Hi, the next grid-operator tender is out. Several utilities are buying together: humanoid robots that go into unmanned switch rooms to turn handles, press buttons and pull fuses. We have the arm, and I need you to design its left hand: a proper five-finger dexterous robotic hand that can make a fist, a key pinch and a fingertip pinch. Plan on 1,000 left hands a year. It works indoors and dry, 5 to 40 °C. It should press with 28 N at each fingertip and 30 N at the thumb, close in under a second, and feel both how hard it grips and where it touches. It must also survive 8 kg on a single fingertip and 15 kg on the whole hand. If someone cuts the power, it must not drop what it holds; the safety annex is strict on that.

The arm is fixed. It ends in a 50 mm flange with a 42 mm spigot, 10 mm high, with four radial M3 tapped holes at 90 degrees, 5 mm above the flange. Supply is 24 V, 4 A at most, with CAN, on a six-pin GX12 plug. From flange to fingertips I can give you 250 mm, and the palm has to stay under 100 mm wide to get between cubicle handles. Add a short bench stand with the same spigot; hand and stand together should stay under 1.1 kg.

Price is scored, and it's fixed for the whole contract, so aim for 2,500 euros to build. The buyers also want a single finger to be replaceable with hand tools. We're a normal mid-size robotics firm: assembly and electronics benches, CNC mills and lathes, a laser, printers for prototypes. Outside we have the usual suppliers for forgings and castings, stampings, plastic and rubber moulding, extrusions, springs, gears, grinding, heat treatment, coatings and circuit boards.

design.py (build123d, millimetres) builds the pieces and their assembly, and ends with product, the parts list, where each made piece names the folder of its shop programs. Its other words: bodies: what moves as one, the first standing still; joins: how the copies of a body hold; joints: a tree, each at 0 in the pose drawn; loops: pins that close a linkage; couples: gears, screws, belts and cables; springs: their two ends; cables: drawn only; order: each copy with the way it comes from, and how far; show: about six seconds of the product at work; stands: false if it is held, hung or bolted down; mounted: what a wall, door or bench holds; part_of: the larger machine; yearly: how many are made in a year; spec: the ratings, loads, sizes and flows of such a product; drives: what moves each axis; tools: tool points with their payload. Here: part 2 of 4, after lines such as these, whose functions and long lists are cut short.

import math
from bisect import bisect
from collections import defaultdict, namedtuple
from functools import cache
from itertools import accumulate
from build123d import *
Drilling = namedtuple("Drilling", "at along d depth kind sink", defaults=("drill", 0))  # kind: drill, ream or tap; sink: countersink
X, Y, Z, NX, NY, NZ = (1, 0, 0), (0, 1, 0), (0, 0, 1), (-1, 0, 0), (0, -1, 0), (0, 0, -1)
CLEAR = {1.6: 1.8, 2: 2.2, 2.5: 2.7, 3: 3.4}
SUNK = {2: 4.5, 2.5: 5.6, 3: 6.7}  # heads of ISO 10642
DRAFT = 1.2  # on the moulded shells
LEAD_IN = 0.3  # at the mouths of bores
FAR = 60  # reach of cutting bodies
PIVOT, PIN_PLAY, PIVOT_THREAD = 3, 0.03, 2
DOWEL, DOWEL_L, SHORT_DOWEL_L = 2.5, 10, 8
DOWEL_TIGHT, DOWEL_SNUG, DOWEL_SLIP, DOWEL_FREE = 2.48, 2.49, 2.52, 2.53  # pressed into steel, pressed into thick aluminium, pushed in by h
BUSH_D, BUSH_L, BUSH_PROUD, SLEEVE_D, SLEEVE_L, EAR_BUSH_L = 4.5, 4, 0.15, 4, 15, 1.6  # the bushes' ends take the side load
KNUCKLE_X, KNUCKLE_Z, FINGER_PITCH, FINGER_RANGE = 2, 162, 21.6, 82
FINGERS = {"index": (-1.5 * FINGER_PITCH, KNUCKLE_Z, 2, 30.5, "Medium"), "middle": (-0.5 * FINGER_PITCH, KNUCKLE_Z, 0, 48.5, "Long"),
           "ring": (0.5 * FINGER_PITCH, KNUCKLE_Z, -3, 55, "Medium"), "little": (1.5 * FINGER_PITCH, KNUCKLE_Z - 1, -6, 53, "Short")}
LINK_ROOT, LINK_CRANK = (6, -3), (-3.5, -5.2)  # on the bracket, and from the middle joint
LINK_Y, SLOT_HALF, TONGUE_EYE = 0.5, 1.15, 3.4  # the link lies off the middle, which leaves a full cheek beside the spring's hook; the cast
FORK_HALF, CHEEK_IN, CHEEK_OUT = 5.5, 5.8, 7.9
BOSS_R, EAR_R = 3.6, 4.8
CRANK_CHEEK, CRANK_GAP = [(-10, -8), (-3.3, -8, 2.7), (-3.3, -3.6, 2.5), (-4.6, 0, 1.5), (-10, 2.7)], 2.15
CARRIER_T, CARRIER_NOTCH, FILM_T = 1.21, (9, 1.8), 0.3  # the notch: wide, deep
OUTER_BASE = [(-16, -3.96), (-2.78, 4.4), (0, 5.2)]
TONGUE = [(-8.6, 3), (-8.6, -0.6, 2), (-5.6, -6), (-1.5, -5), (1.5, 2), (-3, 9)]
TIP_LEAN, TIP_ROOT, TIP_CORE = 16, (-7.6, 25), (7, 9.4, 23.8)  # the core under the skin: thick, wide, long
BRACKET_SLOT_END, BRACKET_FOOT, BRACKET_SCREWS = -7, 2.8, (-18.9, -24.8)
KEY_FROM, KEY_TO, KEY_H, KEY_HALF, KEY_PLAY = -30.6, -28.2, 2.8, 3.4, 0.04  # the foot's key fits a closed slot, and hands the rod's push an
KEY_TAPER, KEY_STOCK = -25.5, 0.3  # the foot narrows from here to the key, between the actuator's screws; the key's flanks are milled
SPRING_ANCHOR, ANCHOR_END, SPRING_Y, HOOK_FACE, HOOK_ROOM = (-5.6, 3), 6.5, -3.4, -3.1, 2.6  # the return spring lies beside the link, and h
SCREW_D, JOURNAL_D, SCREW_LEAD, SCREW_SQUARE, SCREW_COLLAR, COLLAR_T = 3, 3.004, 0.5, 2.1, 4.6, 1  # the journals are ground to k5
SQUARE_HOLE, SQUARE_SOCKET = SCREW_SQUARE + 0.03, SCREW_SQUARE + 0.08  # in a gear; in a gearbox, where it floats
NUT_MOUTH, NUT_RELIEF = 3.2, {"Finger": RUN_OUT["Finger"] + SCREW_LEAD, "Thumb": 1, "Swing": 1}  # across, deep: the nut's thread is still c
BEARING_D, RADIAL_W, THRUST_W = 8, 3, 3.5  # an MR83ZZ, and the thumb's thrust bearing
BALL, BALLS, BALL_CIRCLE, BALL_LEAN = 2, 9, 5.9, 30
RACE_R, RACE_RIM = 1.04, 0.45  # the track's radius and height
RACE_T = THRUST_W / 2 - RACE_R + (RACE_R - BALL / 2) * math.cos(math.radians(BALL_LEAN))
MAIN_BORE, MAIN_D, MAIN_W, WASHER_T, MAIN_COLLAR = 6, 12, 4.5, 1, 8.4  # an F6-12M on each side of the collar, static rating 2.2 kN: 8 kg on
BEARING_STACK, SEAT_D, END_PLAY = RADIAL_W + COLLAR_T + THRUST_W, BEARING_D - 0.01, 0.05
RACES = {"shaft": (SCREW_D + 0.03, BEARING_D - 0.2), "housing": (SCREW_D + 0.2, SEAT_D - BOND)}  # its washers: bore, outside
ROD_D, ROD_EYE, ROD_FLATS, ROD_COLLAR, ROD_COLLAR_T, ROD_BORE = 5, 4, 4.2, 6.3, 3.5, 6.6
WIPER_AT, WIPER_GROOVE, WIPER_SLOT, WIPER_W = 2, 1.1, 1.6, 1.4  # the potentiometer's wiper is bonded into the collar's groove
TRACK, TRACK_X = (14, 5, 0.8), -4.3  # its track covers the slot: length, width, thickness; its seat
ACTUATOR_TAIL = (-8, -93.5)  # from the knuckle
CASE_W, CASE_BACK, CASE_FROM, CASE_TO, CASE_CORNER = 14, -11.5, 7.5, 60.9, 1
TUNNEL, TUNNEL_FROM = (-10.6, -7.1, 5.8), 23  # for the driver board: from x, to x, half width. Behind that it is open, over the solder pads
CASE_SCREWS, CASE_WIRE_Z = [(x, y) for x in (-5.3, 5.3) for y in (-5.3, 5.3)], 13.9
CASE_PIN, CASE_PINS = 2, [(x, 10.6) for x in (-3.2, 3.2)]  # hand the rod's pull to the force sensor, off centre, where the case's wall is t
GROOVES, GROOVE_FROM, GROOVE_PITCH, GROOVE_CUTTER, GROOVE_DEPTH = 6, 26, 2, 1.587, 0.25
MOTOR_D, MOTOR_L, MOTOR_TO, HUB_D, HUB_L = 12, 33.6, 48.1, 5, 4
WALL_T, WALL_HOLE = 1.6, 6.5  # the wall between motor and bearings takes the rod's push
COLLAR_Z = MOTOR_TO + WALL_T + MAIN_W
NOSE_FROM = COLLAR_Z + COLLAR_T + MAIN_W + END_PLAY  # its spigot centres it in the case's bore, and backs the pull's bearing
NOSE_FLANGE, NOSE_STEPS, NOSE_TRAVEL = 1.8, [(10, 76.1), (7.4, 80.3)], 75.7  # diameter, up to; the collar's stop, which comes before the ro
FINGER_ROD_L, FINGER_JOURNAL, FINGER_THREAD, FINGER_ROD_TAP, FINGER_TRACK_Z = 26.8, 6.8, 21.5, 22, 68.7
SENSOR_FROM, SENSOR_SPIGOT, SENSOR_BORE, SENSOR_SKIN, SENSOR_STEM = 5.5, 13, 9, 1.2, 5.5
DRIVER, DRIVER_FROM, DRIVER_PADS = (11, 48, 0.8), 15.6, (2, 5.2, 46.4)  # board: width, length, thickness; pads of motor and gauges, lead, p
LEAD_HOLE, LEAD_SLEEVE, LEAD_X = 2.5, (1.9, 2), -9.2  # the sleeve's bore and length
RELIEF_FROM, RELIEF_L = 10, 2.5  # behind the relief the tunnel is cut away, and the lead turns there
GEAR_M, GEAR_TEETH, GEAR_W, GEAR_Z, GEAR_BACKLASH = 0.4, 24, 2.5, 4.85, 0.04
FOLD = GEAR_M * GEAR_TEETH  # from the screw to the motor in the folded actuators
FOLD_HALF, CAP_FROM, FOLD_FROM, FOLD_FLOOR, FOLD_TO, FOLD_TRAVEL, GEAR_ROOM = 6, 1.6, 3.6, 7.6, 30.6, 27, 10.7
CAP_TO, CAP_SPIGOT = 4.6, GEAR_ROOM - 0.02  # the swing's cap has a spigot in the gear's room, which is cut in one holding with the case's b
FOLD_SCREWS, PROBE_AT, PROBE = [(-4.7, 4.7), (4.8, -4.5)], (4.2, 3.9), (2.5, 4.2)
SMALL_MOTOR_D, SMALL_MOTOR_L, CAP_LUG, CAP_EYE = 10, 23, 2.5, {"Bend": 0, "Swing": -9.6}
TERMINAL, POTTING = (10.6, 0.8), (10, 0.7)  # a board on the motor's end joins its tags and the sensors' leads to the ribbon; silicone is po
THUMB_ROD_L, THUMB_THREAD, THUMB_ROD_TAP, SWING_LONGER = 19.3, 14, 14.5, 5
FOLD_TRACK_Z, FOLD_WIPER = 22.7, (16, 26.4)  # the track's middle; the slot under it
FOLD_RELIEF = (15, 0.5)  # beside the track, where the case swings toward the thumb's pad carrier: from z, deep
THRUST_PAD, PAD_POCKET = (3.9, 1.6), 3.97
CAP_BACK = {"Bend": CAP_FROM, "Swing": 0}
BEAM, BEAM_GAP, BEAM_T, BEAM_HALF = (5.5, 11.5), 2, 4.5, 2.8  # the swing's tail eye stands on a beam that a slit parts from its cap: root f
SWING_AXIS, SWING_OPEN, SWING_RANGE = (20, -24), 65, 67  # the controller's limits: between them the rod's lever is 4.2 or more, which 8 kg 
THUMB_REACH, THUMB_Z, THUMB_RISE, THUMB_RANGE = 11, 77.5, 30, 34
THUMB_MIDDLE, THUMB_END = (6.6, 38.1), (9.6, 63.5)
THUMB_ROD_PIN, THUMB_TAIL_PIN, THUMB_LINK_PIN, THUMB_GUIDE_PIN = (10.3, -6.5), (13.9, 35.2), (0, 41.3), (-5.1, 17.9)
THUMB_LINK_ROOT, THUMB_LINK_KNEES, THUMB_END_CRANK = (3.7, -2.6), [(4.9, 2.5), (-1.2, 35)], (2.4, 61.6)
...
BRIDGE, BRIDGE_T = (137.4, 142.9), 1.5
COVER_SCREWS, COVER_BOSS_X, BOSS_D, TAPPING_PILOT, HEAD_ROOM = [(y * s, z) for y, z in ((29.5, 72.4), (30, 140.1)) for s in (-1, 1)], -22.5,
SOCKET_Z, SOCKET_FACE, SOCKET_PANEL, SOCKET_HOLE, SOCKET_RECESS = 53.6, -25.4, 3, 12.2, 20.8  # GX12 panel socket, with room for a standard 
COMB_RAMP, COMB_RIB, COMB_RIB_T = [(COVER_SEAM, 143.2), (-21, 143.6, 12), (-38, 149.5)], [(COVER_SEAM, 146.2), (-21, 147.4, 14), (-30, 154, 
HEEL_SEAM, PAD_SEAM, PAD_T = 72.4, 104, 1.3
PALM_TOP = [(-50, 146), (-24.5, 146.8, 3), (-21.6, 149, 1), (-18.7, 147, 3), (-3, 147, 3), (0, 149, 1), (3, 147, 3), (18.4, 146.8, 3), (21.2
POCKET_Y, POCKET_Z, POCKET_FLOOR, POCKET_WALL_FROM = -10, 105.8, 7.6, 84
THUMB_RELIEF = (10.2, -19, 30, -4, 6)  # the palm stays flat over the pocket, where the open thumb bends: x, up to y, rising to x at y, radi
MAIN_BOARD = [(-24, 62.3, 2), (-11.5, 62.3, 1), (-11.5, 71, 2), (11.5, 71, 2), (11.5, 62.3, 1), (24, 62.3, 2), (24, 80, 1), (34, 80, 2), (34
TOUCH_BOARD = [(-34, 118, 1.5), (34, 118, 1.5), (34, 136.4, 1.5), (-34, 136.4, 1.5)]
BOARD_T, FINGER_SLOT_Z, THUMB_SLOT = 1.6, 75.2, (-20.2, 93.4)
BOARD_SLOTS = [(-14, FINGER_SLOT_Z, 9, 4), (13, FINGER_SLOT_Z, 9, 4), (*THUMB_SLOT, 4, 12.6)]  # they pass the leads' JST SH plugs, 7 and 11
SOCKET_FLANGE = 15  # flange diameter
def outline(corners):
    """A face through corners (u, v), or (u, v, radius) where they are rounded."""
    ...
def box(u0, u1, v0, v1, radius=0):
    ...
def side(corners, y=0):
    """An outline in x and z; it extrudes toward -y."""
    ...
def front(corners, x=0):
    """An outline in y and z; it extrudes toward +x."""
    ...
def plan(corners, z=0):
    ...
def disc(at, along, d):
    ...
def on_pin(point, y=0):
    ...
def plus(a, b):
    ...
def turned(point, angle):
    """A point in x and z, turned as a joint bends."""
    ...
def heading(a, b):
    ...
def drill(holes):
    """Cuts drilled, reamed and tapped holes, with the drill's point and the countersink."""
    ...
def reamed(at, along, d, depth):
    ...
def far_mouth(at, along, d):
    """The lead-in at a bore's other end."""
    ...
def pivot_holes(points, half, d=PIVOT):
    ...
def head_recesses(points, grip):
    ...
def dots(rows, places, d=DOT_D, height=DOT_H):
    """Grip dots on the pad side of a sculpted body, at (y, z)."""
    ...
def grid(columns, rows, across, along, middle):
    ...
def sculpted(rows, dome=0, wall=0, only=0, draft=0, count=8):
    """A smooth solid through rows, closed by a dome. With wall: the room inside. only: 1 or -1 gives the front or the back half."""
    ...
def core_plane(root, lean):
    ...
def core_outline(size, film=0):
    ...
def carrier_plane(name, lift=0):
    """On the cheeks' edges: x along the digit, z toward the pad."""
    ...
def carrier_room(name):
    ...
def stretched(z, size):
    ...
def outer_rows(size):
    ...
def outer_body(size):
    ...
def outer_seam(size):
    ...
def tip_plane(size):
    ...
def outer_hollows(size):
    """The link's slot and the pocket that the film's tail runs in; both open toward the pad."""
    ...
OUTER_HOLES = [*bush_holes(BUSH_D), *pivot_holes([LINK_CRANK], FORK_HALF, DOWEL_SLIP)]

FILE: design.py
@cache
def make_outer_segment(size, bare=False):
    hollows = outer_hollows(size)
    with BuildPart() as segment:
        add(outer_body(size))
        extrude(side([*OUTER_BASE[:2], *outer_seam(size)[1:]]), FAR, both=True, mode=Mode.INTERSECT)
        with BuildSketch(Plane.XZ):
            add(outline(TONGUE))
            Circle(BOSS_R)
            with Locations(LINK_CRANK):
                Circle(TONGUE_EYE)
        extrude(amount=FORK_HALF, both=True)
        extrude(side([(-10, LINK_CRANK[1] + HOOK_ROOM), (*plus(LINK_CRANK, (HOOK_ROOM, HOOK_ROOM)), HOOK_ROOM), (LINK_CRANK[0] + HOOK_ROOM, -BOSS_R), (BOSS_R, -BOSS_R), (BOSS_R, -10), (-10, -10)], HOOK_FACE), FORK_HALF, dir=NY, mode=Mode.SUBTRACT)
        extrude(tip_plane(size) * outline(core_outline(TIP_CORE)), TIP_CORE[2])
        add(hollows, mode=Mode.SUBTRACT)
        if not bare:
            drill(OUTER_HOLES)
    return segment.part


def tip_skin_side(size):
    return [(10, 6.6), (1.5, 6.2), (OUTER_BASE[1][0], OUTER_BASE[1][1] + 0.2), *outer_seam(size)[1:], (-16, 70), (10, 70)]


@cache
def make_fingertip(size):
    with BuildPart() as tip:
        add(outer_body(size))
        extrude(side(tip_skin_side(size)), FAR, both=True, mode=Mode.INTERSECT)
        add(dots(outer_rows(size), grid(4, 9, 2.3, 2.3, stretched(38, size))))
        extrude(side(TONGUE), FORK_HALF, both=True, mode=Mode.SUBTRACT)
        extrude(tip_plane(size).offset(-6) * outline(core_outline(TIP_CORE, FILM_T)), 6 + TIP_CORE[2] + FILM_T, mode=Mode.SUBTRACT)
    return tip.part


# ======== Actuators
def case_outline():
    return box(CASE_BACK, CASE_W / 2, -CASE_W / 2, CASE_W / 2, CASE_CORNER)


def tunnel_outline():
    return box(TUNNEL[0], TUNNEL[1], -TUNNEL[2], TUNNEL[2], 0.3)


CASE_HOLES = [far_mouth((0, 0, CASE_TO), NZ, MAIN_D), far_mouth((0, 0, CASE_FROM), Z, MOTOR_D), *(Drilling((x, y, CASE_TO), NZ, 1.6, 4, "tap") for x, y in CASE_SCREWS),
              *(reamed(on_pin(pin, CASE_W / 2), NY, CASE_PIN + 0.03, CASE_W + 0.5) for pin in CASE_PINS)]


def wire_slot(x):
    """Open to the rear, so that the leads of motor and gauges are laid in, not threaded."""
    return front([(-LEAD_HOLE / 2, 0), (LEAD_HOLE / 2, 0), *((way * LEAD_HOLE / 2, CASE_WIRE_Z + LEAD_HOLE / 2, 1.2) for way in (1, -1))], x)


@cache
def make_actuator_case():
    with BuildPart() as case:
        extrude(plan(case_outline(), CASE_FROM), CASE_TO - CASE_FROM)
        extrude(Sketch([plan(tunnel_outline()), disc((0, 0, 0), Z, WALL_HOLE)]), CASE_TO, mode=Mode.SUBTRACT)
        extrude(disc((0, 0, 0), Z, MOTOR_D), MOTOR_TO, mode=Mode.SUBTRACT)
        extrude(disc((0, 0, CASE_TO), NZ, MAIN_D), CASE_TO - MOTOR_TO - WALL_T, mode=Mode.SUBTRACT)
        extrude(plan(box(CASE_BACK, TUNNEL[0] + 0.4, -CASE_W, CASE_W)), TUNNEL_FROM, mode=Mode.SUBTRACT)
        extrude(plan(box(CASE_BACK, TUNNEL[1], -CASE_W, CASE_W)), RELIEF_FROM, mode=Mode.SUBTRACT)
        extrude(wire_slot(TUNNEL[1]), 2, mode=Mode.SUBTRACT)
        for k in range(GROOVES):
            extrude(disc((CASE_BACK + GROOVE_DEPTH - GROOVE_CUTTER / 2, 0, GROOVE_FROM + k * GROOVE_PITCH), Y, GROOVE_CUTTER), CASE_W, both=True, mode=Mode.SUBTRACT)
        drill(CASE_HOLES)
    return case.part


NOSE_HOLES = [Drilling((x, y, CASE_TO + NOSE_FLANGE), NZ, CLEAR[1.6], NOSE_FLANGE + 0.3) for x, y in CASE_SCREWS]
NOSE_WIPER = (FINGER_TRACK_Z - 6.6, FINGER_TRACK_Z + 6.6)


def nose_profile():
    (d1, z1), (d2, z2) = NOSE_STEPS
    return [(d1 / 2, CASE_TO + NOSE_FLANGE), (d1 / 2, z1), (d2 / 2, z1 + (d1 - d2) / 2), (d2 / 2, z2 - EDGE), (d2 / 2 - EDGE, z2)]


def nose_spigot():
    r = MAIN_D / 2 - 0.01
    return [(r - LEAD_IN, NOSE_FROM), (r, NOSE_FROM + LEAD_IN), (r, CASE_TO)]


def guide_bore(travel_to):
    """Room for the rod's collar, and the rod's guide."""
    end = travel_to + 10
    return side([(0, 0), (ROD_BORE / 2, 0), (ROD_BORE / 2, travel_to), (ROD_D / 2, travel_to), (ROD_D / 2, end), (0, end)])


def track_pocket(middle, end):
    return front(box(-TRACK[1] / 2 - 0.1, TRACK[1] / 2 + 0.1, middle - TRACK[0] / 2 - 0.1, end + 2, 0.8), TRACK_X)


def wiper_slot(span):
    return front(box(-WIPER_SLOT / 2, WIPER_SLOT / 2, *span, WIPER_SLOT / 2), TRACK_X)


@cache
def make_actuator_nose():
    with BuildPart() as nose:
        extrude(plan(box(-CASE_W / 2, CASE_W / 2, -CASE_W / 2, CASE_W / 2), CASE_TO), NOSE_FLANGE)
        revolve(side([(0, NOSE_FROM), *nose_spigot(), (NOSE_STEPS[0][0] / 2, CASE_TO), *nose_profile()[1:], (0, NOSE_STEPS[-1][1])]), Axis.Z)
        revolve(guide_bore(NOSE_TRAVEL), Axis.Z, mode=Mode.SUBTRACT)
        extrude(track_pocket(FINGER_TRACK_Z, NOSE_STEPS[-1][1]), -CASE_W, mode=Mode.SUBTRACT)
        extrude(wiper_slot(NOSE_WIPER), 2, mode=Mode.SUBTRACT)
        drill(NOSE_HOLES)
    return nose.part


EYE_HOLE = reamed((0, ROD_EYE / 2, 0), NY, DOWEL_FREE, ROD_EYE + 0.6)
SENSOR_HOLES = [EYE_HOLE, *(Drilling(on_pin(pin, MOTOR_D / 2), NY, CASE_PIN, MOTOR_D + 0.5, "ream") for pin in CASE_PINS)]


def sensor_profile():
    stem, spigot = SENSOR_STEM / 2, MOTOR_D / 2 - 0.02
    return [(stem - 1, -stem), (stem, 1 - stem), (stem, SENSOR_FROM), (CASE_W / 2 - EDGE, SENSOR_FROM), (CASE_W / 2, SENSOR_FROM + EDGE), (CASE_W / 2, CASE_FROM),
            (spigot, CASE_FROM), (spigot, SENSOR_SPIGOT - EDGE), (spigot - EDGE, SENSOR_SPIGOT)]


def eye_flats(z0, z1):
    for way in (1, -1):
        extrude(plan(box(-10, 10, way * ROD_EYE / 2, way * 10), z0), z1 - z0, mode=Mode.SUBTRACT)


@cache
def make_force_sensor():
    """The tail eye stands on a diaphragm, which carries the strain gauges inside."""
    floor = SENSOR_FROM + SENSOR_SKIN
    with BuildPart() as sensor:
        revolve(side([(0, -SENSOR_STEM / 2), *sensor_profile(), (SENSOR_BORE / 2, SENSOR_SPIGOT), (SENSOR_BORE / 2, floor), (0, floor)]), Axis.Z)
        eye_flats(-SENSOR_STEM, SENSOR_FROM)
        drill(SENSOR_HOLES)
    return sensor.part


# Lead screws: z from the collar's rear face; square end from, to; journals and collar across; front journal to; thread length
GEAR_FACE = GEAR_Z + GEAR_W - FOLD_FLOOR - RADIAL_W
SCREWS = {"Finger": (MOTOR_TO - 3 - COLLAR_Z, MOTOR_TO + 0.3 - COLLAR_Z, MAIN_BORE + JOURNAL_D - SCREW_D, MAIN_COLLAR, FINGER_JOURNAL, FINGER_THREAD),
          "Thumb": (CAP_TO + END_PLAY - FOLD_FLOOR - RADIAL_W, GEAR_FACE, JOURNAL_D, SCREW_COLLAR, COLLAR_T + THRUST_W, THUMB_THREAD),
          "Swing": (GEAR_FACE - GEAR_W - 2, GEAR_FACE, JOURNAL_D, SCREW_COLLAR, COLLAR_T + THRUST_W, THUMB_THREAD + SWING_LONGER)}
RODS = {"Finger": (FINGER_ROD_L, FINGER_ROD_TAP), "Thumb": (THUMB_ROD_L, THUMB_ROD_TAP), "Swing": (THUMB_ROD_L + SWING_LONGER, THUMB_ROD_TAP + SWING_LONGER)}


def square(flats=SCREW_SQUARE):
    return box(-flats / 2, flats / 2, -flats / 2, flats / 2)


def journal_end(r, z):
    """Down to the thread, with a lead-in for the bearing where there is a step."""
    return [(r, z - LEAD_IN), (r - LEAD_IN, z), (SCREW_D / 2, z)] if r > SCREW_D / 2 + LEAD_IN else [(r, z - 0.1), (SCREW_D / 2, z)]


@cache
def make_lead_screw(kind):
    start, shoulder, across, collar, journal, thread = SCREWS[kind]
    r, seat, end = SCREW_D / 2, across / 2, journal + thread
    with BuildPart() as screw:
        revolve(side([(0, shoulder), (seat, shoulder), (seat, 0), (collar / 2, 0), (collar / 2, COLLAR_T), (seat, COLLAR_T), *journal_end(seat, journal), (r, end - 0.35), (r - 0.35, end), (0, end)]), Axis.Z)
        extrude(plan(square(), start), shoulder - start)
    return screw.part


def rod_holes(kind):
    length, tapped = RODS[kind]
    return [Drilling((0, 0, -length), Z, SCREW_D, tapped, "tap"), EYE_HOLE]


@cache
def make_push_rod(kind):
    """Its own nut. Past the controller's limits, its collar meets the guide or, drawn in, the screw's shoulder (fingers) or the bearing (thumb)."""
    length, r = RODS[kind][0], ROD_D / 2 - 0.02
    with BuildPart() as rod:
        revolve(side([(0, -length), (ROD_COLLAR / 2, -length), (ROD_COLLAR / 2, ROD_COLLAR_T - length), (r, ROD_COLLAR_T - length), (r, r, r - 0.5), (0, r)]), Axis.Z)
        revolve(side(box(r, ROD_COLLAR, WIPER_AT - WIPER_GROOVE / 2 - length, WIPER_AT + WIPER_GROOVE / 2 - length)), Axis.Z, mode=Mode.SUBTRACT)
        eye_flats(-ROD_FLATS, ROD_D)
        drill(rod_holes(kind))
        extrude(disc((0, 0, -length), Z, NUT_MOUTH), NUT_RELIEF[kind], mode=Mode.SUBTRACT)
    return rod.part


def fold_outline():
    return [(-FOLD_HALF, -FOLD_HALF, 1), (FOLD + FOLD_HALF, -FOLD_HALF, FOLD_HALF), (FOLD + FOLD_HALF, FOLD_HALF, FOLD_HALF), (-FOLD_HALF, FOLD_HALF, 1)]


FOLD_HOLES = [*(Drilling((x, y, FOLD_FROM), Z, 1.6, 5.2, "tap") for x, y in FOLD_SCREWS), Drilling((*PROBE_AT, FOLD_TO), NZ, PROBE[0], PROBE[1]), far_mouth((FOLD, 0, FOLD_TO), NZ, SMALL_MOTOR_D)]


@cache
def make_folded_case():
    with BuildPart() as case:
        extrude(plan(fold_outline(), FOLD_FROM), FOLD_TO - FOLD_FROM)
        for x in (0, FOLD):
            extrude(disc((x, 0, 0), Z, GEAR_ROOM), FOLD_FLOOR, mode=Mode.SUBTRACT)
        extrude(disc((FOLD, 0, 0), Z, SMALL_MOTOR_D), FAR, mode=Mode.SUBTRACT)
        drill([far_mouth((0, 0, FOLD_FLOOR), Z, SEAT_D)])
        extrude(disc((0, 0, FOLD_FLOOR), Z, SEAT_D), BEARING_STACK, mode=Mode.SUBTRACT)
        revolve(guide_bore(FOLD_TRAVEL), Axis.Z, mode=Mode.SUBTRACT)
        extrude(track_pocket(FOLD_TRACK_Z, FOLD_TO), -FOLD_HALF, mode=Mode.SUBTRACT)
        extrude(front(box(-FOLD_HALF, FOLD_HALF, FOLD_RELIEF[0], FOLD_TO), -FOLD_HALF), FOLD_RELIEF[1], mode=Mode.SUBTRACT)
        extrude(wiper_slot(FOLD_WIPER), 2, mode=Mode.SUBTRACT)
        drill(FOLD_HOLES)
    return case.part


def cap_lug(kind):
    return box(-CAP_LUG, CAP_LUG, -FOLD_HALF, FOLD_HALF) if kind == "Bend" else box(-ROD_EYE / 2, ROD_EYE / 2, -CAP_LUG, CAP_LUG)


def cap_holes(kind):
    eye = reamed((0, FOLD_HALF, 0), NY, PIVOT, 2 * FOLD_HALF + 0.6) if kind == "Bend" else reamed((-ROD_EYE / 2, 0, CAP_EYE[kind]), X, DOWEL_FREE, ROD_EYE + 0.6)
    return [eye, *(Drilling((x, y, CAP_BACK[kind]), Z, CLEAR[1.6], FOLD_FROM - CAP_BACK[kind] + 0.3) for x, y in FOLD_SCREWS)]

CAP_POCKETS = {"Bend": (PAD_POCKET, CAP_TO - THRUST_PAD[1]), "Swing": (SEAT_D, GEAR_Z - END_PLAY - THRUST_W)}  # for the thrust pad; for the thrust bearing: across, floor


def beam_outline():
    return box(-ROD_EYE / 2, BEAM[1], -BEAM_HALF, BEAM_HALF)


@cache
def make_sensing_cap(kind):
    """Closes the gears. The bend's pull bends its plate, the swing's push and pull bend its beam."""
    back, (pocket, floor) = CAP_BACK[kind], CAP_POCKETS[kind]
    with BuildPart() as cap:
        extrude(plan(fold_outline(), back), FOLD_FROM - back)
        extrude(plan(cap_lug(kind), back), CAP_EYE[kind] - CAP_LUG - back)
        chamfer(cap.edges().group_by(Axis.Z)[0].filter_by(Axis.Y if kind == "Bend" else Axis.X), 1.2)
        if kind == "Swing":
            extrude(plan(beam_outline(), back), -BEAM_GAP - BEAM_T)
            extrude(side([(-FOLD_HALF, 0), (BEAM[0], 0, BEAM_GAP / 2), (BEAM[0], -BEAM_GAP, BEAM_GAP / 2), (-FOLD_HALF, -BEAM_GAP)]), BEAM_HALF, both=True, mode=Mode.SUBTRACT)
            revolve(side([(0, FOLD_FROM), (CAP_SPIGOT / 2, FOLD_FROM), (CAP_SPIGOT / 2, CAP_TO - LEAD_IN), (CAP_SPIGOT / 2 - LEAD_IN, CAP_TO), (0, CAP_TO)]), Axis.Z)
            drill([far_mouth((0, 0, CAP_TO), NZ, pocket)])
        drill(cap_holes(kind))
        extrude(disc((0, 0, floor), Z, pocket), CAP_TO, mode=Mode.SUBTRACT)
    return cap.part


@cache
def make_thrust_pad():
    """The bend screw's end bears on it only when the thumb is forced shut against its spring."""
    with BuildPart() as pad:
        extrude(disc((0, 0, 0), Z, THRUST_PAD[0]), THRUST_PAD[1])
    return pad.part


def race_track(kind, count):
    """Points of the track's arc, from its floor up: inward on the cone, outward on the cup."""
    way, reach = 1 if kind == "housing" else -1, math.acos(1 - RACE_RIM / RACE_R)
    centre = BALL_CIRCLE / 2 - way * (RACE_R - BALL / 2) * math.sin(math.radians(BALL_LEAN))
    return [(centre + way * RACE_R * math.sin(reach * k / count), RACE_T + RACE_R * (1 - math.cos(reach * k / count))) for k in range(count + 1)]


@cache
def make_race(kind):
    track, (bore, outside) = race_track(kind, 2), RACES[kind]
    low, high = (bore / 2, outside / 2) if kind == "housing" else (outside / 2, bore / 2)
    with BuildPart() as race:
        with BuildSketch(Plane.XZ):
            with BuildLine():
                Polyline(track[0], (low, RACE_T), (low, 0), (high, 0), (high, RACE_T + RACE_RIM), track[-1])
                ThreePointArc(*track)
            make_face()
        revolve(axis=Axis.Z)
    return race.part


@cache
def make_spur_gear():
    pitch = GEAR_M * GEAR_TEETH / 2
    base, tip, root = pitch * math.cos(math.radians(20)), pitch + GEAR_M, pitch - 1.25 * GEAR_M
    roll = lambda r: math.tan(a := math.acos(min(base / r, 1))) - a
    flank = lambda r: (math.pi * GEAR_M - 2 * GEAR_BACKLASH) / (4 * pitch) + roll(pitch) - roll(r)
    polar = lambda r, a: Vector(r * math.cos(a), r * math.sin(a))
    edges, step = [], 2 * math.pi / GEAR_TEETH
    for k in range(GEAR_TEETH):
        up, down = ([polar(r, k * step + way * flank(r)) for r in (root, pitch, tip)] for way in (-1, 1))
        edges += [Edge.make_three_point_arc(*up), Edge.make_line(up[2], down[2]), Edge.make_three_point_arc(*down), Edge.make_line(down[0], polar(root, (k + 1) * step - flank(root)))]
    with BuildPart() as gear:
        extrude(Face(Wire(edges)), GEAR_W, dir=Z)
        extrude(plan(square(SQUARE_HOLE)), GEAR_W, mode=Mode.SUBTRACT)
    return gear.part


@cache
def make_driver_board():
    width, length, thick = DRIVER
    with BuildPart() as board:
        extrude(plan(box(0, length, -width / 2, width / 2, 0.5)), thick)
    return board.part


@cache
def make_terminal_board():
    with BuildPart() as board:
        extrude(disc((0, 0, 0), Z, TERMINAL[0]), TERMINAL[1])
    return board.part


@cache
def make_potting():
    d, thick = POTTING
    with BuildPart() as potting:
        revolve(side([(0, 0), (d / 2, 0), (d / 2, thick, thick - 0.1), (0, thick)]), Axis.Z)
    return potting.part


@cache
def make_strain_relief():
    """Silicone, poured round the lead in the tunnel's mouth."""
    with BuildPart() as relief:
        extrude(plan(box(TUNNEL[0] + 0.4, TUNNEL[1], -TUNNEL[2], TUNNEL[2], 0.3), RELIEF_FROM), RELIEF_L)
        extrude(plan(box(LEAD_X - 0.3, LEAD_X + 0.3, -2.6, 2.6, 0.25)), FAR, mode=Mode.SUBTRACT)
    return relief.part


# ======== Thumb
def on_bracket(point):
    """A point of the thumb, from the swing axis and the floor."""
    x, z = turned((-point[0], point[1]), 90 - THUMB_RISE)
    return (THUMB_REACH + x, THUMB_Z + z)


SWING_BRACKET_HOLES = [*pivot_holes([on_bracket((0, 0))], THUMB_CORE, SLEEVE_D), *pivot_holes([on_bracket(THUMB_LINK_ROOT)], THUMB_CORE, DOWEL_TIGHT), reamed(on_pin(on_bracket(THUMB_ROD_PIN), -THUMB_CORE), Y, DOWEL_TIGHT, 2 * THUMB_CORE + 0.3),
                       Drilling((*SWING_CRANK, SWING_LUG_TOP), NZ, DOWEL_TIGHT, SWING_LUG_TOP - STEM_TO + 0.5, "ream"), Drilling(on_pin(KEEPER_SCREW, -THUMB_CORE), Y, 1.6, 3.4, "tap")]
CLIP_Z = SWING_BOSS_FROM - SWING_BUSH[3] - 0.2 - CLIP_T


def stem_profile():
    r, groove = STEM_D / 2 - 0.02, CLIP_GROOVE / 2
    return [(r - EDGE, STEM_FROM), (r, STEM_FROM + EDGE), (r, CLIP_Z - 0.05), (groove, CLIP_Z - 0.05), (groove, CLIP_Z + CLIP_T + 0.05), (r, CLIP_Z + CLIP_T + 0.05), (r, STEM_TO)]


@cache
def make_swing_bracket(bare=False):
    wall, height = SWING_SLOT
    with BuildPart() as bracket:
        with BuildSketch(Plane.XZ):
            add(outline(SWING_BRACKET_SIDE))
            for point, radius in zip(((0, 0), THUMB_LINK_ROOT), SWING_EYES):
                with Locations(on_bracket(point)):
                    Circle(radius)
        extrude(amount=THUMB_CORE, both=True)
        extrude(plan(SWING_LUG, STEM_TO), SWING_LUG_TOP - STEM_TO)
        extrude(side(box(-10, wall, SWING_Z - height / 2, SWING_Z + height / 2, 0.8), FAR), FAR + THUMB_CORE - 3, mode=Mode.SUBTRACT)
        extrude(side(box(-10, SWING_CRANK[0] + SWING_EYE_ROOM, SWING_Z - height / 2, SWING_Z + height / 2, 0.8)), FAR, mode=Mode.SUBTRACT)
        extrude(side(SWING_FORK), CRANK_GAP, both=True, mode=Mode.SUBTRACT)
        extrude(plan(box(-10, SWING_CRANK[0] + 1.6, -10, 0), SWING_LUG_TOP), FAR, mode=Mode.SUBTRACT)  # way for the crank pin
        if bare:
            extrude(disc((0, 0, STEM_FROM), Z, STEM_D + 1), STEM_TO - STEM_FROM)
        else:
            revolve(side([(0, STEM_FROM), *stem_profile(), (0, STEM_TO)]), Axis.Z)
            extrude(Rot(0, 0, STEM_SLOT[2]) * plan(box(-STEM_D, STEM_D, -STEM_SLOT[0] / 2, STEM_SLOT[0] / 2), STEM_FROM), STEM_SLOT[1], mode=Mode.SUBTRACT)
            drill(SWING_BRACKET_HOLES)
    return bracket.part


def on_slope(along, off):
    """A point by the bracket's sloped underside."""
    low, high = SWING_BRACKET_SIDE[1:3]
    return plus(low, turned((off, along), heading(low, high)))


@cache
def make_flex_relief():
    """Silicone, poured over the flexible circuit; its lower corner is struck off, clear of the frame's arm."""
    corners = [(0, 0), (GRIP_MOUTH, 0), (GRIP_MOUTH, GRIP_T), (GRIP_T, GRIP_T), (0, GRIP_T / 2)]
    with BuildPart() as relief:
        extrude(side([on_slope(*corner) for corner in corners], GRIP_FROM), THUMB_CORE - GRIP_FROM, dir=Y)
    return relief.part


@cache
def make_splice_relief():
    """Silicone, poured over the splice; it is rounded like the bracket's ear, clear of the actuator's case."""
    (back, face), low, high = SPLICE, SPLICE_Z - SPLICE_H / 2, SPLICE_Z + SPLICE_H / 2
    with BuildPart() as relief:
        extrude(side([(back, low), (face, low), (face, high, 4.6), (back, high)], THUMB_CORE), SPLICE_T, dir=Y)
    return relief.part


def coil_path():
    """From the tip of the leg in the arm, anticlockwise down round the tube, under the clip and through the stem's slot."""
    high, low = COIL_LEGS
    coil = Pos(0, 0, COIL_TO) * Rot(0, 0, COIL_START) * Rot(180, 0, 0) * Edge.make_helix(COIL_PITCH, COIL_PITCH * COIL_ANGLE / 360, COIL_R, lefthand=True)

    def knee(at, along, toward):
        toward = (toward - along * along.dot(toward)).normalized()
        return Edge.make_tangent_arc(at, along, at + (along + toward) * COIL_KNEE)

    def leg(bend, length):
        return Edge.make_line(bend @ 1, bend @ 1 + (bend % 1) * length)

    up, down = knee(coil @ 0, -(coil % 0), Vector(Z)), knee(coil @ 1, coil % 1, Vector(NZ))
    inward = knee(down @ 1, down % 1, -Vector((down @ 1).X, (down @ 1).Y))
    return [leg(up, high), up, coil, down, inward, leg(inward, low)]


@cache
def make_swing_spring():
    path = coil_path()
    with BuildPart() as spring:
        for edge in path:
            sweep(disc(edge @ 0, edge % 0, COIL_WIRE), edge, is_frenet=True)
    return spring.part


@cache
def make_keeper_plate():
    with BuildPart() as plate:
        with BuildSketch():
            add(outline(KEEPER))
            for point, d in ((on_bracket(THUMB_ROD_PIN), CLEAR[2.5]), (KEEPER_SCREW, CLEAR[1.6])):
                with Locations(point):
                    Circle(d / 2, mode=Mode.SUBTRACT)
        extrude(amount=THUMB_LINK_T)
    return plate.part


def rod_pin_profile():
    head, head_t, dome, dome_t = ROD_PIN_HEAD
    r = DOWEL / 2
    return [(r - 0.2, -ROD_PIN_L), (r, 0.4 - ROD_PIN_L), (r, 0), (head / 2, 0), (head / 2, head_t), (dome / 2, head_t), (dome / 2, head_t + dome_t, dome_t - 0.2)]


@cache
def make_rod_pin():
    with BuildPart() as pin:
        revolve(side([(0, -ROD_PIN_L), *rod_pin_profile(), (0, rod_pin_profile()[-1][1])]), Axis.Z)
    return pin.part


@cache
def thumb_body():
    return sculpted(THUMB_ROWS, count=12)


def pad_recess(region, under):
    """What a pad takes from the outside of a segment."""
    return extrude(side(region), FAR, both=True) - extrude(plan(under, -20), 2 * FAR)


FIRST_PINS, SECOND_PINS = [(0, 0), THUMB_TAIL_PIN, THUMB_GUIDE_PIN], [THUMB_MIDDLE, THUMB_LINK_PIN, THUMB_END]
STRAP_FACE = THUMB_UNDER_PAD[-1][1]
THUMB_FIRST_HOLES = [*pivot_holes(FIRST_PINS, THUMB_GRIP), *(Drilling(on_pin(at, way * STRAP_FACE), (0, -way, 0), CLEAR[2], STRAP_FACE - THUMB_IN + 0.3, "drill", SUNK[2]) for at in STRAP_SCREWS for way in (1, -1))]
STRAP_HOLES = [Drilling((*THUMB_MIDDLE, STRAP_T), NZ, SLEEVE_D, STRAP_T + 0.6, "ream"), *(Drilling((*at, STRAP_T), NZ, 2, STRAP_T + 0.8, "tap") for at in STRAP_SCREWS)]
THUMB_SECOND_HOLES = [h._replace(sink=0) for h in pivot_holes(SECOND_PINS, THUMB_GRIP)]  # cheeks too thin for a lead-in: pins and bushes have their own
THUMB_TIP_HOLES = [*pivot_holes([THUMB_END], THUMB_CORE, SLEEVE_D), *pivot_holes([THUMB_END_CRANK], THUMB_CORE, DOWEL_SLIP)]


def thumb_first_hollows():
    return [extrude(plan(THUMB_FIRST_CHANNEL, -20), 2 * FAR)]


@cache
def make_thumb_first_segment(bare=False):
    recess, hollows = pad_recess(THUMB_PAD_SIDE, THUMB_UNDER_PAD), thumb_first_hollows()
    with BuildPart() as segment:
        add(thumb_body())
        extrude(side(THUMB_FIRST_SIDE), FAR, both=True, mode=Mode.INTERSECT)
        add([recess, *hollows], mode=Mode.SUBTRACT)
        head_recesses(FIRST_PINS, THUMB_GRIP)
        if not bare:
            drill(THUMB_FIRST_HOLES)
    return segment.part


@cache
def make_thumb_strap(bare=False):
    with BuildPart() as strap:
        extrude(plan(STRAP), STRAP_T)
        if not bare:
            drill(STRAP_HOLES)
    return strap.part


def thumb_second_hollows():
    return [extrude(core_plane((0, THUMB_MIDDLE[1]), THUMB_SECOND_LEAN).offset(-20) * outline(THUMB_SECOND_CHANNEL), FAR), extrude(side(THUMB_SECOND_RELIEF), THUMB_IN + 0.2, both=True)]


@cache
def make_thumb_second_segment(bare=False):
    recess, hollows = pad_recess(SECOND_PAD_SIDE, SECOND_UNDER_PAD), thumb_second_hollows()
    with BuildPart() as segment:
        add(thumb_body())
        extrude(side(THUMB_SECOND_SIDE), FAR, both=True, mode=Mode.INTERSECT)
        add([recess, *hollows], mode=Mode.SUBTRACT)
        head_recesses(SECOND_PINS, THUMB_GRIP)
        if not bare:
            drill(THUMB_SECOND_HOLES)
    return segment.part


@cache
def thumb_tip_body():
    return sculpted(THUMB_TIP_ROWS, THUMB_TIP_DOME, count=24)


def thumb_tip_plane():
    return core_plane(THUMB_TIP_ROOT, THUMB_TIP_LEAN)


def thumb_tip_hollows():
    floor, half, start, end = THUMB_TIP_POCKET
    return [extrude(front(box(-half, half, start, end, 2), floor), FAR)]


def hook_slot():
    x, z, half = HOOK_SLOT
    return extrude(side([(-FAR, 0), (x, 0), (x, z, 2), (-FAR, z)]), half, both=True)


@cache
def make_thumb_end_segment(bare=False):
    hollows = [*thumb_tip_hollows(), hook_slot()]
    with BuildPart() as segment:
        add(thumb_tip_body())
        extrude(side([*THUMB_TIP_BASE[:-1], *THUMB_TIP_SEAM]), FAR, both=True, mode=Mode.INTERSECT)
        with BuildSketch(Plane.XZ):
            add(outline(THUMB_TONGUE))
            for point, radius in ((THUMB_END, BOSS_R), (THUMB_END_CRANK, 2.8)):
                with Locations(point):
                    Circle(radius)
        extrude(amount=THUMB_CORE, both=True)
        extrude(thumb_tip_plane() * outline(core_outline(THUMB_TIP_CORE)), THUMB_TIP_CORE[2])
        add(hollows, mode=Mode.SUBTRACT)
        if not bare:
            drill(THUMB_TIP_HOLES)
    return segment.part


THUMB_TIP_SKIN = [(25, 67), (14, 67.4), *THUMB_TIP_SEAM, (-8, 110), (25, 110)]


@cache
def make_thumb_tip():
    with BuildPart() as tip:
        add(thumb_tip_body())
        extrude(side(THUMB_TIP_SKIN), FAR, both=True, mode=Mode.INTERSECT)
        extrude(side(THUMB_TONGUE), THUMB_CORE, both=True, mode=Mode.SUBTRACT)
        extrude(thumb_tip_plane().offset(-6) * outline(core_outline(THUMB_TIP_CORE, FILM_T)), 6 + THUMB_TIP_CORE[2] + FILM_T, mode=Mode.SUBTRACT)
        add(dots(THUMB_TIP_ROWS, grid(5, 9, 2.4, 2.5, 83.5)))
    return tip.part


THUMB_PADS = {"Thumb": (THUMB_PAD_ROWS, THUMB_PAD_SIDE, THUMB_UNDER_PAD, 0, grid(5, 11, 2.7, 2.6, 18)), "Thumb middle": (SECOND_PAD_ROWS, SECOND_PAD_SIDE, SECOND_UNDER_PAD, 16.6, grid(5, 6, 2.8, 2.5, 55))}


def thumb_pad_room(name):
    _, _, under, top, _ = THUMB_PADS[name]
    room = extrude(plan(under, -20), 2 * FAR)
    return room & extrude(carrier_plane(name, 0.2) * outline(box(-FAR, FAR, -FAR, FAR)), -FAR) if top else room


@cache
def make_thumb_pad(name):
    rows, region, _, _, places = THUMB_PADS[name]
    skin, room = sculpted(rows), thumb_pad_room(name)
    with BuildPart() as pad:
        add(skin)
        extrude(side(region), FAR, both=True, mode=Mode.INTERSECT)
        add(room, mode=Mode.SUBTRACT)
        carrier_room(name)
        add(dots(rows, places))
    return pad.part


# ======== Wrist, stand and frame
def radial(z, kind, depth, d, sink, r=WRIST_D / 2):
    return [Drilling((r * x, r * y, z), (-x, -y, 0), d, depth, kind, sink) for x, y in ((1, 0), (0, 1), (-1, 0), (0, -1))]


PLATE_HOLES = [Drilling((x, y, 0), Z, CLEAR[3], FOOT_PLATE[1] + 0.3, "drill", SUNK[3]) for x, y in PLATE_SCREWS]
BENCH_HOLES = [Drilling((x, y, FOOT_PLATE[1]), NZ, BENCH_CLEAR, FOOT_PLATE[1] + 0.3) for x, y in BENCH_SCREWS]
STAND_HOLES = [*(Drilling((x, y, FOOT_PLATE[1]), Z, 3, 6, "tap") for x, y in PLATE_SCREWS), *radial(STAND_H + RADIAL_Z, "tap", (SPIGOT_D - STAND_BORE) / 2 + 1.2, 3, 0, SPIGOT_D / 2)]
RING_HOLES = [*radial(STAND_H + RADIAL_Z, "drill", 5, CLEAR[3], SUNK[3]), *(Drilling((x, y, RING_DECK), NZ, CLEAR[3], RING_DECK_T + 0.3) for x, y in FOOT_SCREWS),
              *(reamed((x, y, RING_DECK), NZ, DOWEL_FREE, RING_DECK_T + 0.6) for x, y in FOOT_DOWELS)]


def stand_outside():
    foot, r, spigot, top = FOOT_PLATE[1], WRIST_D / 2, SPIGOT_D / 2 - 0.03, STAND_H + SPIGOT_H
    return [(r - EDGE, foot), (r, foot + EDGE), (r, STAND_H - EDGE), (r - EDGE, STAND_H), (spigot, STAND_H), (spigot, top - 0.8), (spigot - 0.8, top)]


def socket_bore(z):
    """Takes the 42 spigot of a stand or an arm."""
    return [(SPIGOT_D / 2 + EDGE, z), (SPIGOT_D / 2, z + EDGE), (SPIGOT_D / 2, z + SPIGOT_H + 1)]


def ring_outside():
    r, step = WRIST_D / 2, RING_STEP_D / 2
    return [(r - EDGE, STAND_H), (r, STAND_H + EDGE), (r, RING_TOP), (step, RING_TOP), (step, RING_DECK - RING_DECK_T), (step - 3.6, RING_DECK)]


@cache
def make_stand():
    with BuildPart() as stand:
        revolve(side([*stand_outside(), (STAND_BORE / 2, STAND_H + SPIGOT_H), (STAND_BORE / 2, FOOT_PLATE[1])]), Axis.Z)
        drill(STAND_HOLES)
    return stand.part


@cache
def make_foot_plate():
    wide, thick, corner = FOOT_PLATE
    with BuildPart() as plate:
        extrude(plan(box(-wide / 2, wide / 2, -wide / 2, wide / 2, corner)), thick)
        drill(PLATE_HOLES + BENCH_HOLES)
    return plate.part


@cache
def make_wrist_ring():
    with BuildPart() as ring:
        revolve(side([*ring_outside(), (0, RING_DECK), (0, RING_DECK - RING_DECK_T), *socket_bore(STAND_H)[::-1]]), Axis.Z)
        drill(RING_HOLES)
    return ring.part


def finger_frame(name):
    y, z, fan, _, _ = FINGERS[name]
    return Pos(KNUCKLE_X, y, z) * Rot(fan, 0, 0)


def in_palm(name, corners, base=0):
    """Points (y, z) of a finger's frame, in the palm's."""
    return [((p := (finger_frame(name) * Pos(0, c[0], base + c[1])).position).Y, p.Z, *c[2:]) for c in corners]


def between(k, z):
    """The place at that height midway between the actuators of two neighbours."""
    return (round(sum(y + math.tan(math.radians(fan)) * (top - z) for y, top, fan, _, _ in list(FINGERS.values())[k:k + 2]) / 2, 1), z)


MAIN_POSTS, TOUCH_POSTS, BRIDGE_POSTS = ([between(k, z) for k in (0, 2)] for z in (MAIN_POST_Z, TOUCH_POST_Z, BRIDGE_POST_Z))
BRIDGE_X = COVER_SEAM + BRIDGE_T
SEAT_X = KNUCKLE_X + BRACKET_FOOT
SWING_HOLES = [reamed((*SWING_AXIS, SWING_BOSS_TO), NZ, SWING_BUSH[0], SWING_BOSS_TO - SWING_BOSS_FROM + 0.6), far_mouth((*SWING_AXIS, SWING_BOSS_FROM), Z, SWING_BUSH[0]),
               reamed((*SWING_TAIL, SWING_Z + TAIL_LUGS[1]), NZ, DOWEL_SLIP, 2 * TAIL_LUGS[1] + 0.6),
               Drilling((*plus(SWING_AXIS, turned((COIL_R, -COIL_KNEE), -COIL_START)), SWING_ARM_FROM), Z, COIL_WIRE + 0.4, 3.2)]
FRAME_BACK_HOLES = [*(Drilling((LEDGE_BACK, y, z), X, 2.5, 5.4, "tap") for y, z in BAR_SCREWS), *(Drilling((BOARD_X, y, z), X, 2, 4.2, "tap") for y, z in MAIN_POSTS + TOUCH_POSTS),
                    *(Drilling((BRIDGE_X, y, z), X, 2, 4, "tap") for y, z in BRIDGE_POSTS), *(Drilling((FOOT[0], y, z), X, 2, 5.2, "tap") for y, z in WRIST_SCREWS),
                    *(Drilling((WEB_BACK, y, z), X, 2.4, 3.3) for y, z in HEEL_SCREWS)]
FRAME_FRONT_HOLES = [*(Drilling((WEB_FRONT, y, z), NX, CLEAR[2.5], WEB_FRONT - SEAT_X + 0.3, "drill", SUNK[2.5]) for name in FINGERS for y, z in in_palm(name, [(0, v) for v in BRACKET_SCREWS])),
                     *(Drilling((WEB_FRONT, y, z), NX, 2, 4.8, "tap") for y, z in BRIDGE_POSTS), *(Drilling((WEB_FRONT, y, z), NX, 2, 4.8, "tap") for y, z in PALM_SCREWS),
                     *(Drilling((POCKET_WEB, y, z), NX, 2, 4.8, "tap") for y, z in LINER_SCREWS)]
FRAME_FOOT_HOLES = [*(Drilling((x, y, RING_DECK), Z, 3, FOOT[2] - RING_DECK + 1.1, "tap") for x, y in FOOT_SCREWS), *(reamed((x, y, RING_DECK), Z, DOWEL_SNUG, FOOT[2] - RING_DECK + 0.6) for x, y in FOOT_DOWELS)]
SEAT = [(way * y, z, 2.1) for way in (1, -1) for y, z in [(FORK_HALF + 0.12, -10), (FORK_HALF + 0.12, KEY_TAPER - 1), (KEY_HALF + 0.2, KEY_FROM)][::way]]
KEY_SLOT = box(-KEY_HALF - 1.1, KEY_HALF + 1.1, KEY_FROM - KEY_PLAY, KEY_TO, 1.1)
TAIL_SLOT = box(-PIN_SLOT[0], PIN_SLOT[0], -PIN_SLOT[1], PIN_SLOT[1], 1)
TAIL_NOTCH = box(-NOTCH[0], NOTCH[0], NOTCH[1], 10, 1)


def thumb_way(more=0):
    y0, y1, z0, z1 = THUMB_WAY
    return box(y0 - more, y1 + more, z0 - more, z1 + more, 1.5 + more)


def ledge_outline():
    """Its top lies square to each actuator."""
    (half, low, high), tail = LEDGE_BLOCK, ACTUATOR_TAIL[1]
    top = [p for name in FINGERS for p in in_palm(name, [(-half, high, 1), (half, high, 1)], tail)]
    y0, y1, bottom = LEDGE
    with BuildSketch() as ledge:
        add(outline([(y0, bottom, 2), *in_palm("index", [(-half, low, 2)], tail), *top, *in_palm("little", [(half, low, 2)], tail), (y1, bottom, 2)]))
    return ledge.sketch

@cache
def make_palm_frame(bare=False):
    ledge, (x, y), r = ledge_outline(), SWING_AXIS, SWING_BOSS_R
    with BuildPart() as frame:
        with BuildSketch(Plane.YZ.offset(WEB_BACK)):
            add(outline(FRAME_OUTLINE))
            add([outline(box(*window, 3)) for window in FRAME_WINDOWS], mode=Mode.SUBTRACT)
        extrude(amount=WEB_FRONT - WEB_BACK)
        extrude(front([(-36.9, BEAM_FROM), (36.9, BEAM_FROM), *FRAME_OUTLINE[5:9]], BEAM_BACK), WEB_BACK - BEAM_BACK)
        for edge, top in (FRAME_OUTLINE[5], FRAME_OUTLINE[8]):
            extrude(plan([(u, math.copysign(v, edge), *radius) for u, v, *radius in RAIL], RAIL_FROM), top - RAIL_FROM)
        extrude(front(box(-36.5, FRAME_POCKET[0] + 2, FRAME_POCKET[1] - 2, FRAME_POCKET[2] + 1.5), BEAM_BACK), WEB_BACK - BEAM_BACK)
        extrude(front([(-35, 68), (-36.8, 68), (-38, 74), (-39, RAIL_FROM + 1), (-35, RAIL_FROM + 1)], BEAM_BACK), POCKET_WEB - BEAM_BACK)
        extrude(Sketch([front(rib, EDGE_RIB_BACK) for rib in EDGE_RIBS]), POCKET_WEB - EDGE_RIB_BACK)
        extrude(front(box(-FAR, *FRAME_POCKET, 3), POCKET_WEB), 3, mode=Mode.SUBTRACT)
        extrude(plan(box(FOOT[0], WEB_FRONT, -FOOT[1], FOOT[1]), FOOT[2]), RING_DECK - FOOT_STOCK * bare - FOOT[2])
        extrude(Plane.YZ.offset(LEDGE_BACK) * ledge, WEB_BACK - LEDGE_BACK + 0.5, dir=X)
        extrude(front(box(-SPINE_HALF, SPINE_HALF, FOOT[2] - 1, LEDGE[2] + 1), LEDGE_BACK), WEB_BACK - LEDGE_BACK + 0.5)
        for k in range(3):
            (y0, z0), (y1, z1) = between(k, RIB_FROM), between(k, RIB_TO)
            extrude(front([(y0 - RIB_T / 2, z0), (y0 + RIB_T / 2, z0), (y1 + RIB_T / 2, z1, 0.9), (y1 - RIB_T / 2, z1, 0.9)], LEDGE_BACK), WEB_BACK - LEDGE_BACK + 0.5)
        for places, top in ((MAIN_POSTS + TOUCH_POSTS, BOARD_X), (BRIDGE_POSTS, BRIDGE_X), (PALM_SCREWS + LINER_SCREWS, 2.2)):
            extrude(Sketch([disc((top, *place), X, POST_D) for place in places]), WEB_BACK - top + 0.5)
        extrude(plan([(WEB_FRONT - 1, SWING_ARM_ROOT[0]), (x - r, y - r, 3 * r), (x + r, y - r, r), (x + r, y + r, r), (x - r, y + r, 3 * r), (WEB_FRONT - 1, SWING_ARM_ROOT[1])], SWING_ARM_FROM), SWING_BOSS_TO - SWING_ARM_FROM)
        extrude(disc((x, y, SWING_BOSS_FROM), Z, 2 * SWING_TUBE_R), SWING_ARM_FROM - SWING_BOSS_FROM)
        face, knee, toe, y0, y1 = SWING_GUSSET
        extrude(side([(WEB_FRONT - 1, toe), (WEB_FRONT, toe), (face, knee, 2), (face, SWING_ARM_FROM), (WEB_FRONT - 1, SWING_ARM_FROM)], y1), y1 - y0, dir=NY)
        (x, y), (start, end, r) = SWING_TAIL, TAIL_LUGS
        extrude(plan([(WEB_FRONT - 1, y - r - 4), (x - r - 1.5, y - r, 4), (x + r, y - r, r), (x + r, y + r + 1, r), (WEB_FRONT - 1, y + 7)], SWING_Z - end), 2 * end)
        extrude(front(box(y - r - 5, y + 10, SWING_Z - start, SWING_Z + start), WEB_FRONT + 2), 20, mode=Mode.SUBTRACT)
        extrude(Sketch([front(in_palm(name, TAIL_NOTCH, ACTUATOR_TAIL[1]), LEDGE_BACK) for name in FINGERS]), 5.5, mode=Mode.SUBTRACT)
        extrude(front(box(*FOOT_GROOVE, 1.5), FOOT[0]), LEDGE_BACK - FOOT[0], mode=Mode.SUBTRACT)
        extrude(front(thumb_way(WAY_COLLAR + 0.25), WEB_FRONT), BEAM_BACK - WEB_FRONT, mode=Mode.SUBTRACT)
        if not bare:
            extrude(Sketch([front(in_palm(name, SEAT), SEAT_X) for name in FINGERS]), -2, mode=Mode.SUBTRACT)
            extrude(Sketch([front(in_palm(name, KEY_SLOT), BEAM_BACK) for name in FINGERS]), WEB_FRONT - BEAM_BACK, mode=Mode.SUBTRACT)
            extrude(Sketch([front(in_palm(name, TAIL_SLOT, ACTUATOR_TAIL[1]), LEDGE_BACK) for name in FINGERS]), DOWEL, mode=Mode.SUBTRACT)
            drill(SWING_HOLES + FRAME_BACK_HOLES + FRAME_FRONT_HOLES + FRAME_FOOT_HOLES)
    return frame.part


@cache
def make_tail_bar():
    """Holds the four tail pins down in their slots."""
    ledge = ledge_outline()
    with BuildPart() as bar:
        with BuildSketch():
            add(ledge)
            add([outline(in_palm(name, TAIL_NOTCH, ACTUATOR_TAIL[1])) for name in FINGERS], mode=Mode.SUBTRACT)
            with Locations(*BAR_SCREWS):
                Circle(CLEAR[2.5] / 2, mode=Mode.SUBTRACT)
        extrude(amount=BAR_T)
    return bar.part


BOARDS = {"Main": (MAIN_BOARD, [(p, CLEAR[2]) for p in MAIN_POSTS] + [(p, CLEAR[2.5]) for p in BAR_SCREWS], BOARD_SLOTS), "Tactile": (TOUCH_BOARD, [(p, CLEAR[2]) for p in TOUCH_POSTS], [])}


@cache
def make_board(name):
    corners, holes, slots = BOARDS[name]
    with BuildPart() as board:
        with BuildSketch():
            add(outline([(-y, *rest) for y, *rest in corners]))
            for (y, z), d in holes:
                with Locations((-y, z)):
                    Circle(d / 2, mode=Mode.SUBTRACT)
            for y, z, wide, high in slots:
                with Locations((-y, z)):
                    RectangleRounded(wide, high, 1, mode=Mode.SUBTRACT)
        extrude(amount=BOARD_T)
    return board.part


# ======== Shells
@cache
def palm_body(only, wall=0):
    body = sculpted(PALM_ROWS, wall=wall, only=only, draft=1.5, count=26)
    bearing, reach, z, lean = COVER_FACET
    facet = Pos(wall - reach, 0, z) * Rot(0, -lean, 0) * Solid.extrude(front(box(-FAR, FAR, -FAR / 3, 2 * FAR)), (-FAR / 4, 0, 0))
    return body if only > 0 else body - [Rot(0, 0, way * bearing) * facet for way in (1, -1)]


def cone(at, along, d, length, draft=DRAFT):
    """A drafted boss or hole; it narrows along its way."""
    return Solid.make_cone(d / 2, d / 2 - length * math.tan(math.radians(draft)), length, Plane(at, z_dir=along))


def wedge(z, way):
    """All that lies below (way -1) or above (way 1) an open end at z, which leans off by the draft on both sides of the seam."""
    lean = -way * FAR * math.tan(math.radians(DRAFT))
    return extrude(side([(SEAM - FAR, z + lean), (SEAM, z), (SEAM + FAR, z + lean), (SEAM + FAR, z + way * 3 * FAR), (SEAM - FAR, z + way * 3 * FAR)]), FAR, both=True)


def countersink(at, d):
    return revolve(Pos(at) * plan([(1, 0), (1, SUNK[d] / 2 + 0.03), (0, SUNK[d] / 2), ((CLEAR[d] - SUNK[d]) / 2, CLEAR[d] / 2), (-3, CLEAR[d] / 2), (-3, 0)]), Axis(at, X))


def back_shell_cuts():
    """What the cavity's steel forms: the window under the cover, the rims, the socket's recess and the screw wells."""
    window = extrude(side([*SIDE_TOP[::-1], *COVER_EDGE[1:], (-40, 170), (SEAM + 3, 170)]), FAR, both=True)
    wells = [cone((-32, y, z), X, HEAD_ROOM + 0.6, 32 + FOOT[0] - WALL) for y, z in WRIST_SCREWS]
    return [window, extrude(side([*LITTLE_SIDE_TOP, (SEAM + 3, 170), (LITTLE_SIDE_TOP[0][0], 170)]), FAR, dir=Y), wedge(RING_TOP, -1), cone((SOCKET_FACE - 9, 0, SOCKET_Z), X, SOCKET_RECESS + 0.6, 9, 2), *wells]


def back_shell_bosses(less=0):
    return [cone((-32, 0, SOCKET_Z), X, SOCKET_RECESS + 2 * (1.2 - less) + 0.6, 32 + SOCKET_FACE + WALL - less, 2), cone((SOCKET_FACE, 0, SOCKET_Z), X, SOCKET_FLANGE + 0.4 - less, SOCKET_PANEL - less),
            *(cone((-32, y, z), X, HEAD_ROOM + 0.6 + 2 * (1.1 - less), 32 + FOOT[0] - less) for y, z in WRIST_SCREWS)]


@cache
def make_back_shell():
    cuts = back_shell_cuts()
    with BuildPart() as room:
        add(palm_body(-1, WALL))
        add(back_shell_bosses(), mode=Mode.SUBTRACT)
        extrude(front(box(-FAR, FAR, *BRIDGE), COVER_SEAM - 1), BRIDGE_T + 1, mode=Mode.SUBTRACT)
        for y, z in COVER_SCREWS[:2]:
            extrude(front(box(y - math.copysign(BOSS_D / 2, y), math.copysign(FAR, y), z - BOSS_D / 2, z + BOSS_D / 2, BOSS_D / 2), COVER_SEAM + 0.5), -10, mode=Mode.SUBTRACT)
    with BuildPart() as shell:
        add(palm_body(-1))
        add([room.part, *cuts], mode=Mode.SUBTRACT)
        for y, z in COVER_SCREWS:
            add(cone((COVER_SEAM + 0.3, y, z), NX, BOSS_D - 0.2, COVER_SEAM + 0.3 - COVER_BOSS_X))
            add(cone((COVER_BOSS_X, y, z), X, TAPPING_PILOT + 0.1, 7.6, 0.6), mode=Mode.SUBTRACT)
        extrude(disc((SOCKET_FACE, 0, SOCKET_Z), X, SOCKET_HOLE), SOCKET_PANEL, mode=Mode.SUBTRACT)
        for x, places in ((COVER_SEAM, BRIDGE_POSTS), (FOOT[0] - WALL, WRIST_SCREWS)):
            for place in places:
                extrude(disc((x, *place), X, CLEAR[2]), WALL, mode=Mode.SUBTRACT)
    return shell.part


def cover_side():
    return [*((x - GAP, z + GAP * (z < 80), *r) for x, z, *r in COVER_EDGE), *COVER_TOP]


def cover_wells(more=0):
    return [cone((-40, y, z), X, HEAD_ROOM + 0.7 + 2 * more, 40 + COVER_BOSS_X - WALL + (more and more + 0.4)) for y, z in COVER_SCREWS]


@cache
def make_back_cover():
    with BuildPart() as room:
        add(palm_body(-1, WALL))
        add(cover_wells(WALL - 0.4), mode=Mode.SUBTRACT)
    with BuildPart() as cover:
        add(palm_body(-1))
        add(room.part, mode=Mode.SUBTRACT)
        extrude(side(cover_side()), FAR, both=True, mode=Mode.INTERSECT)
        add(cover_wells(), mode=Mode.SUBTRACT)
        for place in COVER_SCREWS:
            extrude(disc((COVER_BOSS_X, *place), NX, 2.4), WALL, mode=Mode.SUBTRACT)
    return cover.part


@cache
def make_knuckle_comb():
    """Roofs the boards behind the knuckles; its three ribs stand between the fingers."""
    raised = lambda corners, lift: [(x, z + lift, *r) for x, z, *r in corners]
    lining = extrude(side([*raised(COMB_RAMP[1:], WALL / 2), *raised(COVER_TOP[:3], -0.3)]), FAR, both=True) - palm_body(-1, 2 * WALL)
    with BuildPart() as comb:
        extrude(side([*COMB_RAMP, *raised(COMB_RAMP, WALL)[::-1]]), FAR, both=True)
        add(lining)
        for k in range(3):
            y, lean = between(k, RIB_TO)[0], 25 * math.tan(math.radians(DRAFT))
            with BuildPart():
                extrude(side([*COMB_RIB, *raised(COMB_RAMP, WALL / 2)[::-1]]), FAR, both=True)
                extrude(plan([(-13, y - COMB_RIB_T / 2 + lean), (-13, y + COMB_RIB_T / 2 - lean), (-38, y + COMB_RIB_T / 2), (-38, y - COMB_RIB_T / 2)], 100), FAR, mode=Mode.INTERSECT)
        extrude(front([(-26, 144), (-26, BRIDGE[0], 2), (26, BRIDGE[0], 2), (26, 144)], COVER_SEAM), -WALL)
        add(palm_body(-1, WALL + 0.25), mode=Mode.INTERSECT)
        for place in BRIDGE_POSTS:
            extrude(disc((COVER_SEAM, *place), NX, CLEAR[2]), WALL, mode=Mode.SUBTRACT)
    return comb.part


def pocket_edge(more=0):
    """From the pocket's inner corner along its top to the thumb's side."""
    return [(POCKET_Y + more, POCKET_Z + more, 9 + more), (-24, POCKET_Z + 0.4 + more, 12), (-36, PAD_SEAM + more, 12), (-50, PAD_SEAM + more)]


def pocket(x, z, more=0):
    return extrude(front([(-50, z), (POCKET_Y + more, z), *pocket_edge(more)], x), 35, taper=-DRAFT)


def palm_top():
    return extrude(front([*PALM_TOP, (50, 175), (-50, 175)], SEAM - 1), 15, taper=-DRAFT)


def thumb_relief(more=0):
    x, y, far_x, far_y, radius = THUMB_RELIEF
    return extrude(plan([(x + more, -FAR), (x + more, y - more / 2, radius - more), (far_x + more, far_y - more / 2), (FAR, far_y - more / 2), (FAR, -FAR)], POCKET_Z - 12), 22)


def palm_shell_cuts():
    return [thumb_relief(), pocket(SEAM - 1, 60), palm_top(), wedge(HEEL_SEAM + GAP, -1), *(cone((30, y, z), NX, SUNK[2] + 1, 30 - PALM_FACE) for y, z in PALM_SCREWS)]


def palm_shell_bosses(less=0):
    return [thumb_relief(less - WALL), pocket(POCKET_FLOOR + GAP + less, POCKET_WALL_FROM + less, WALL - less), *(cone((30, y, z), NX, SUNK[2] + 1 + 2 * (1.2 - less), 30 - WEB_FRONT - less) for y, z in PALM_SCREWS)]
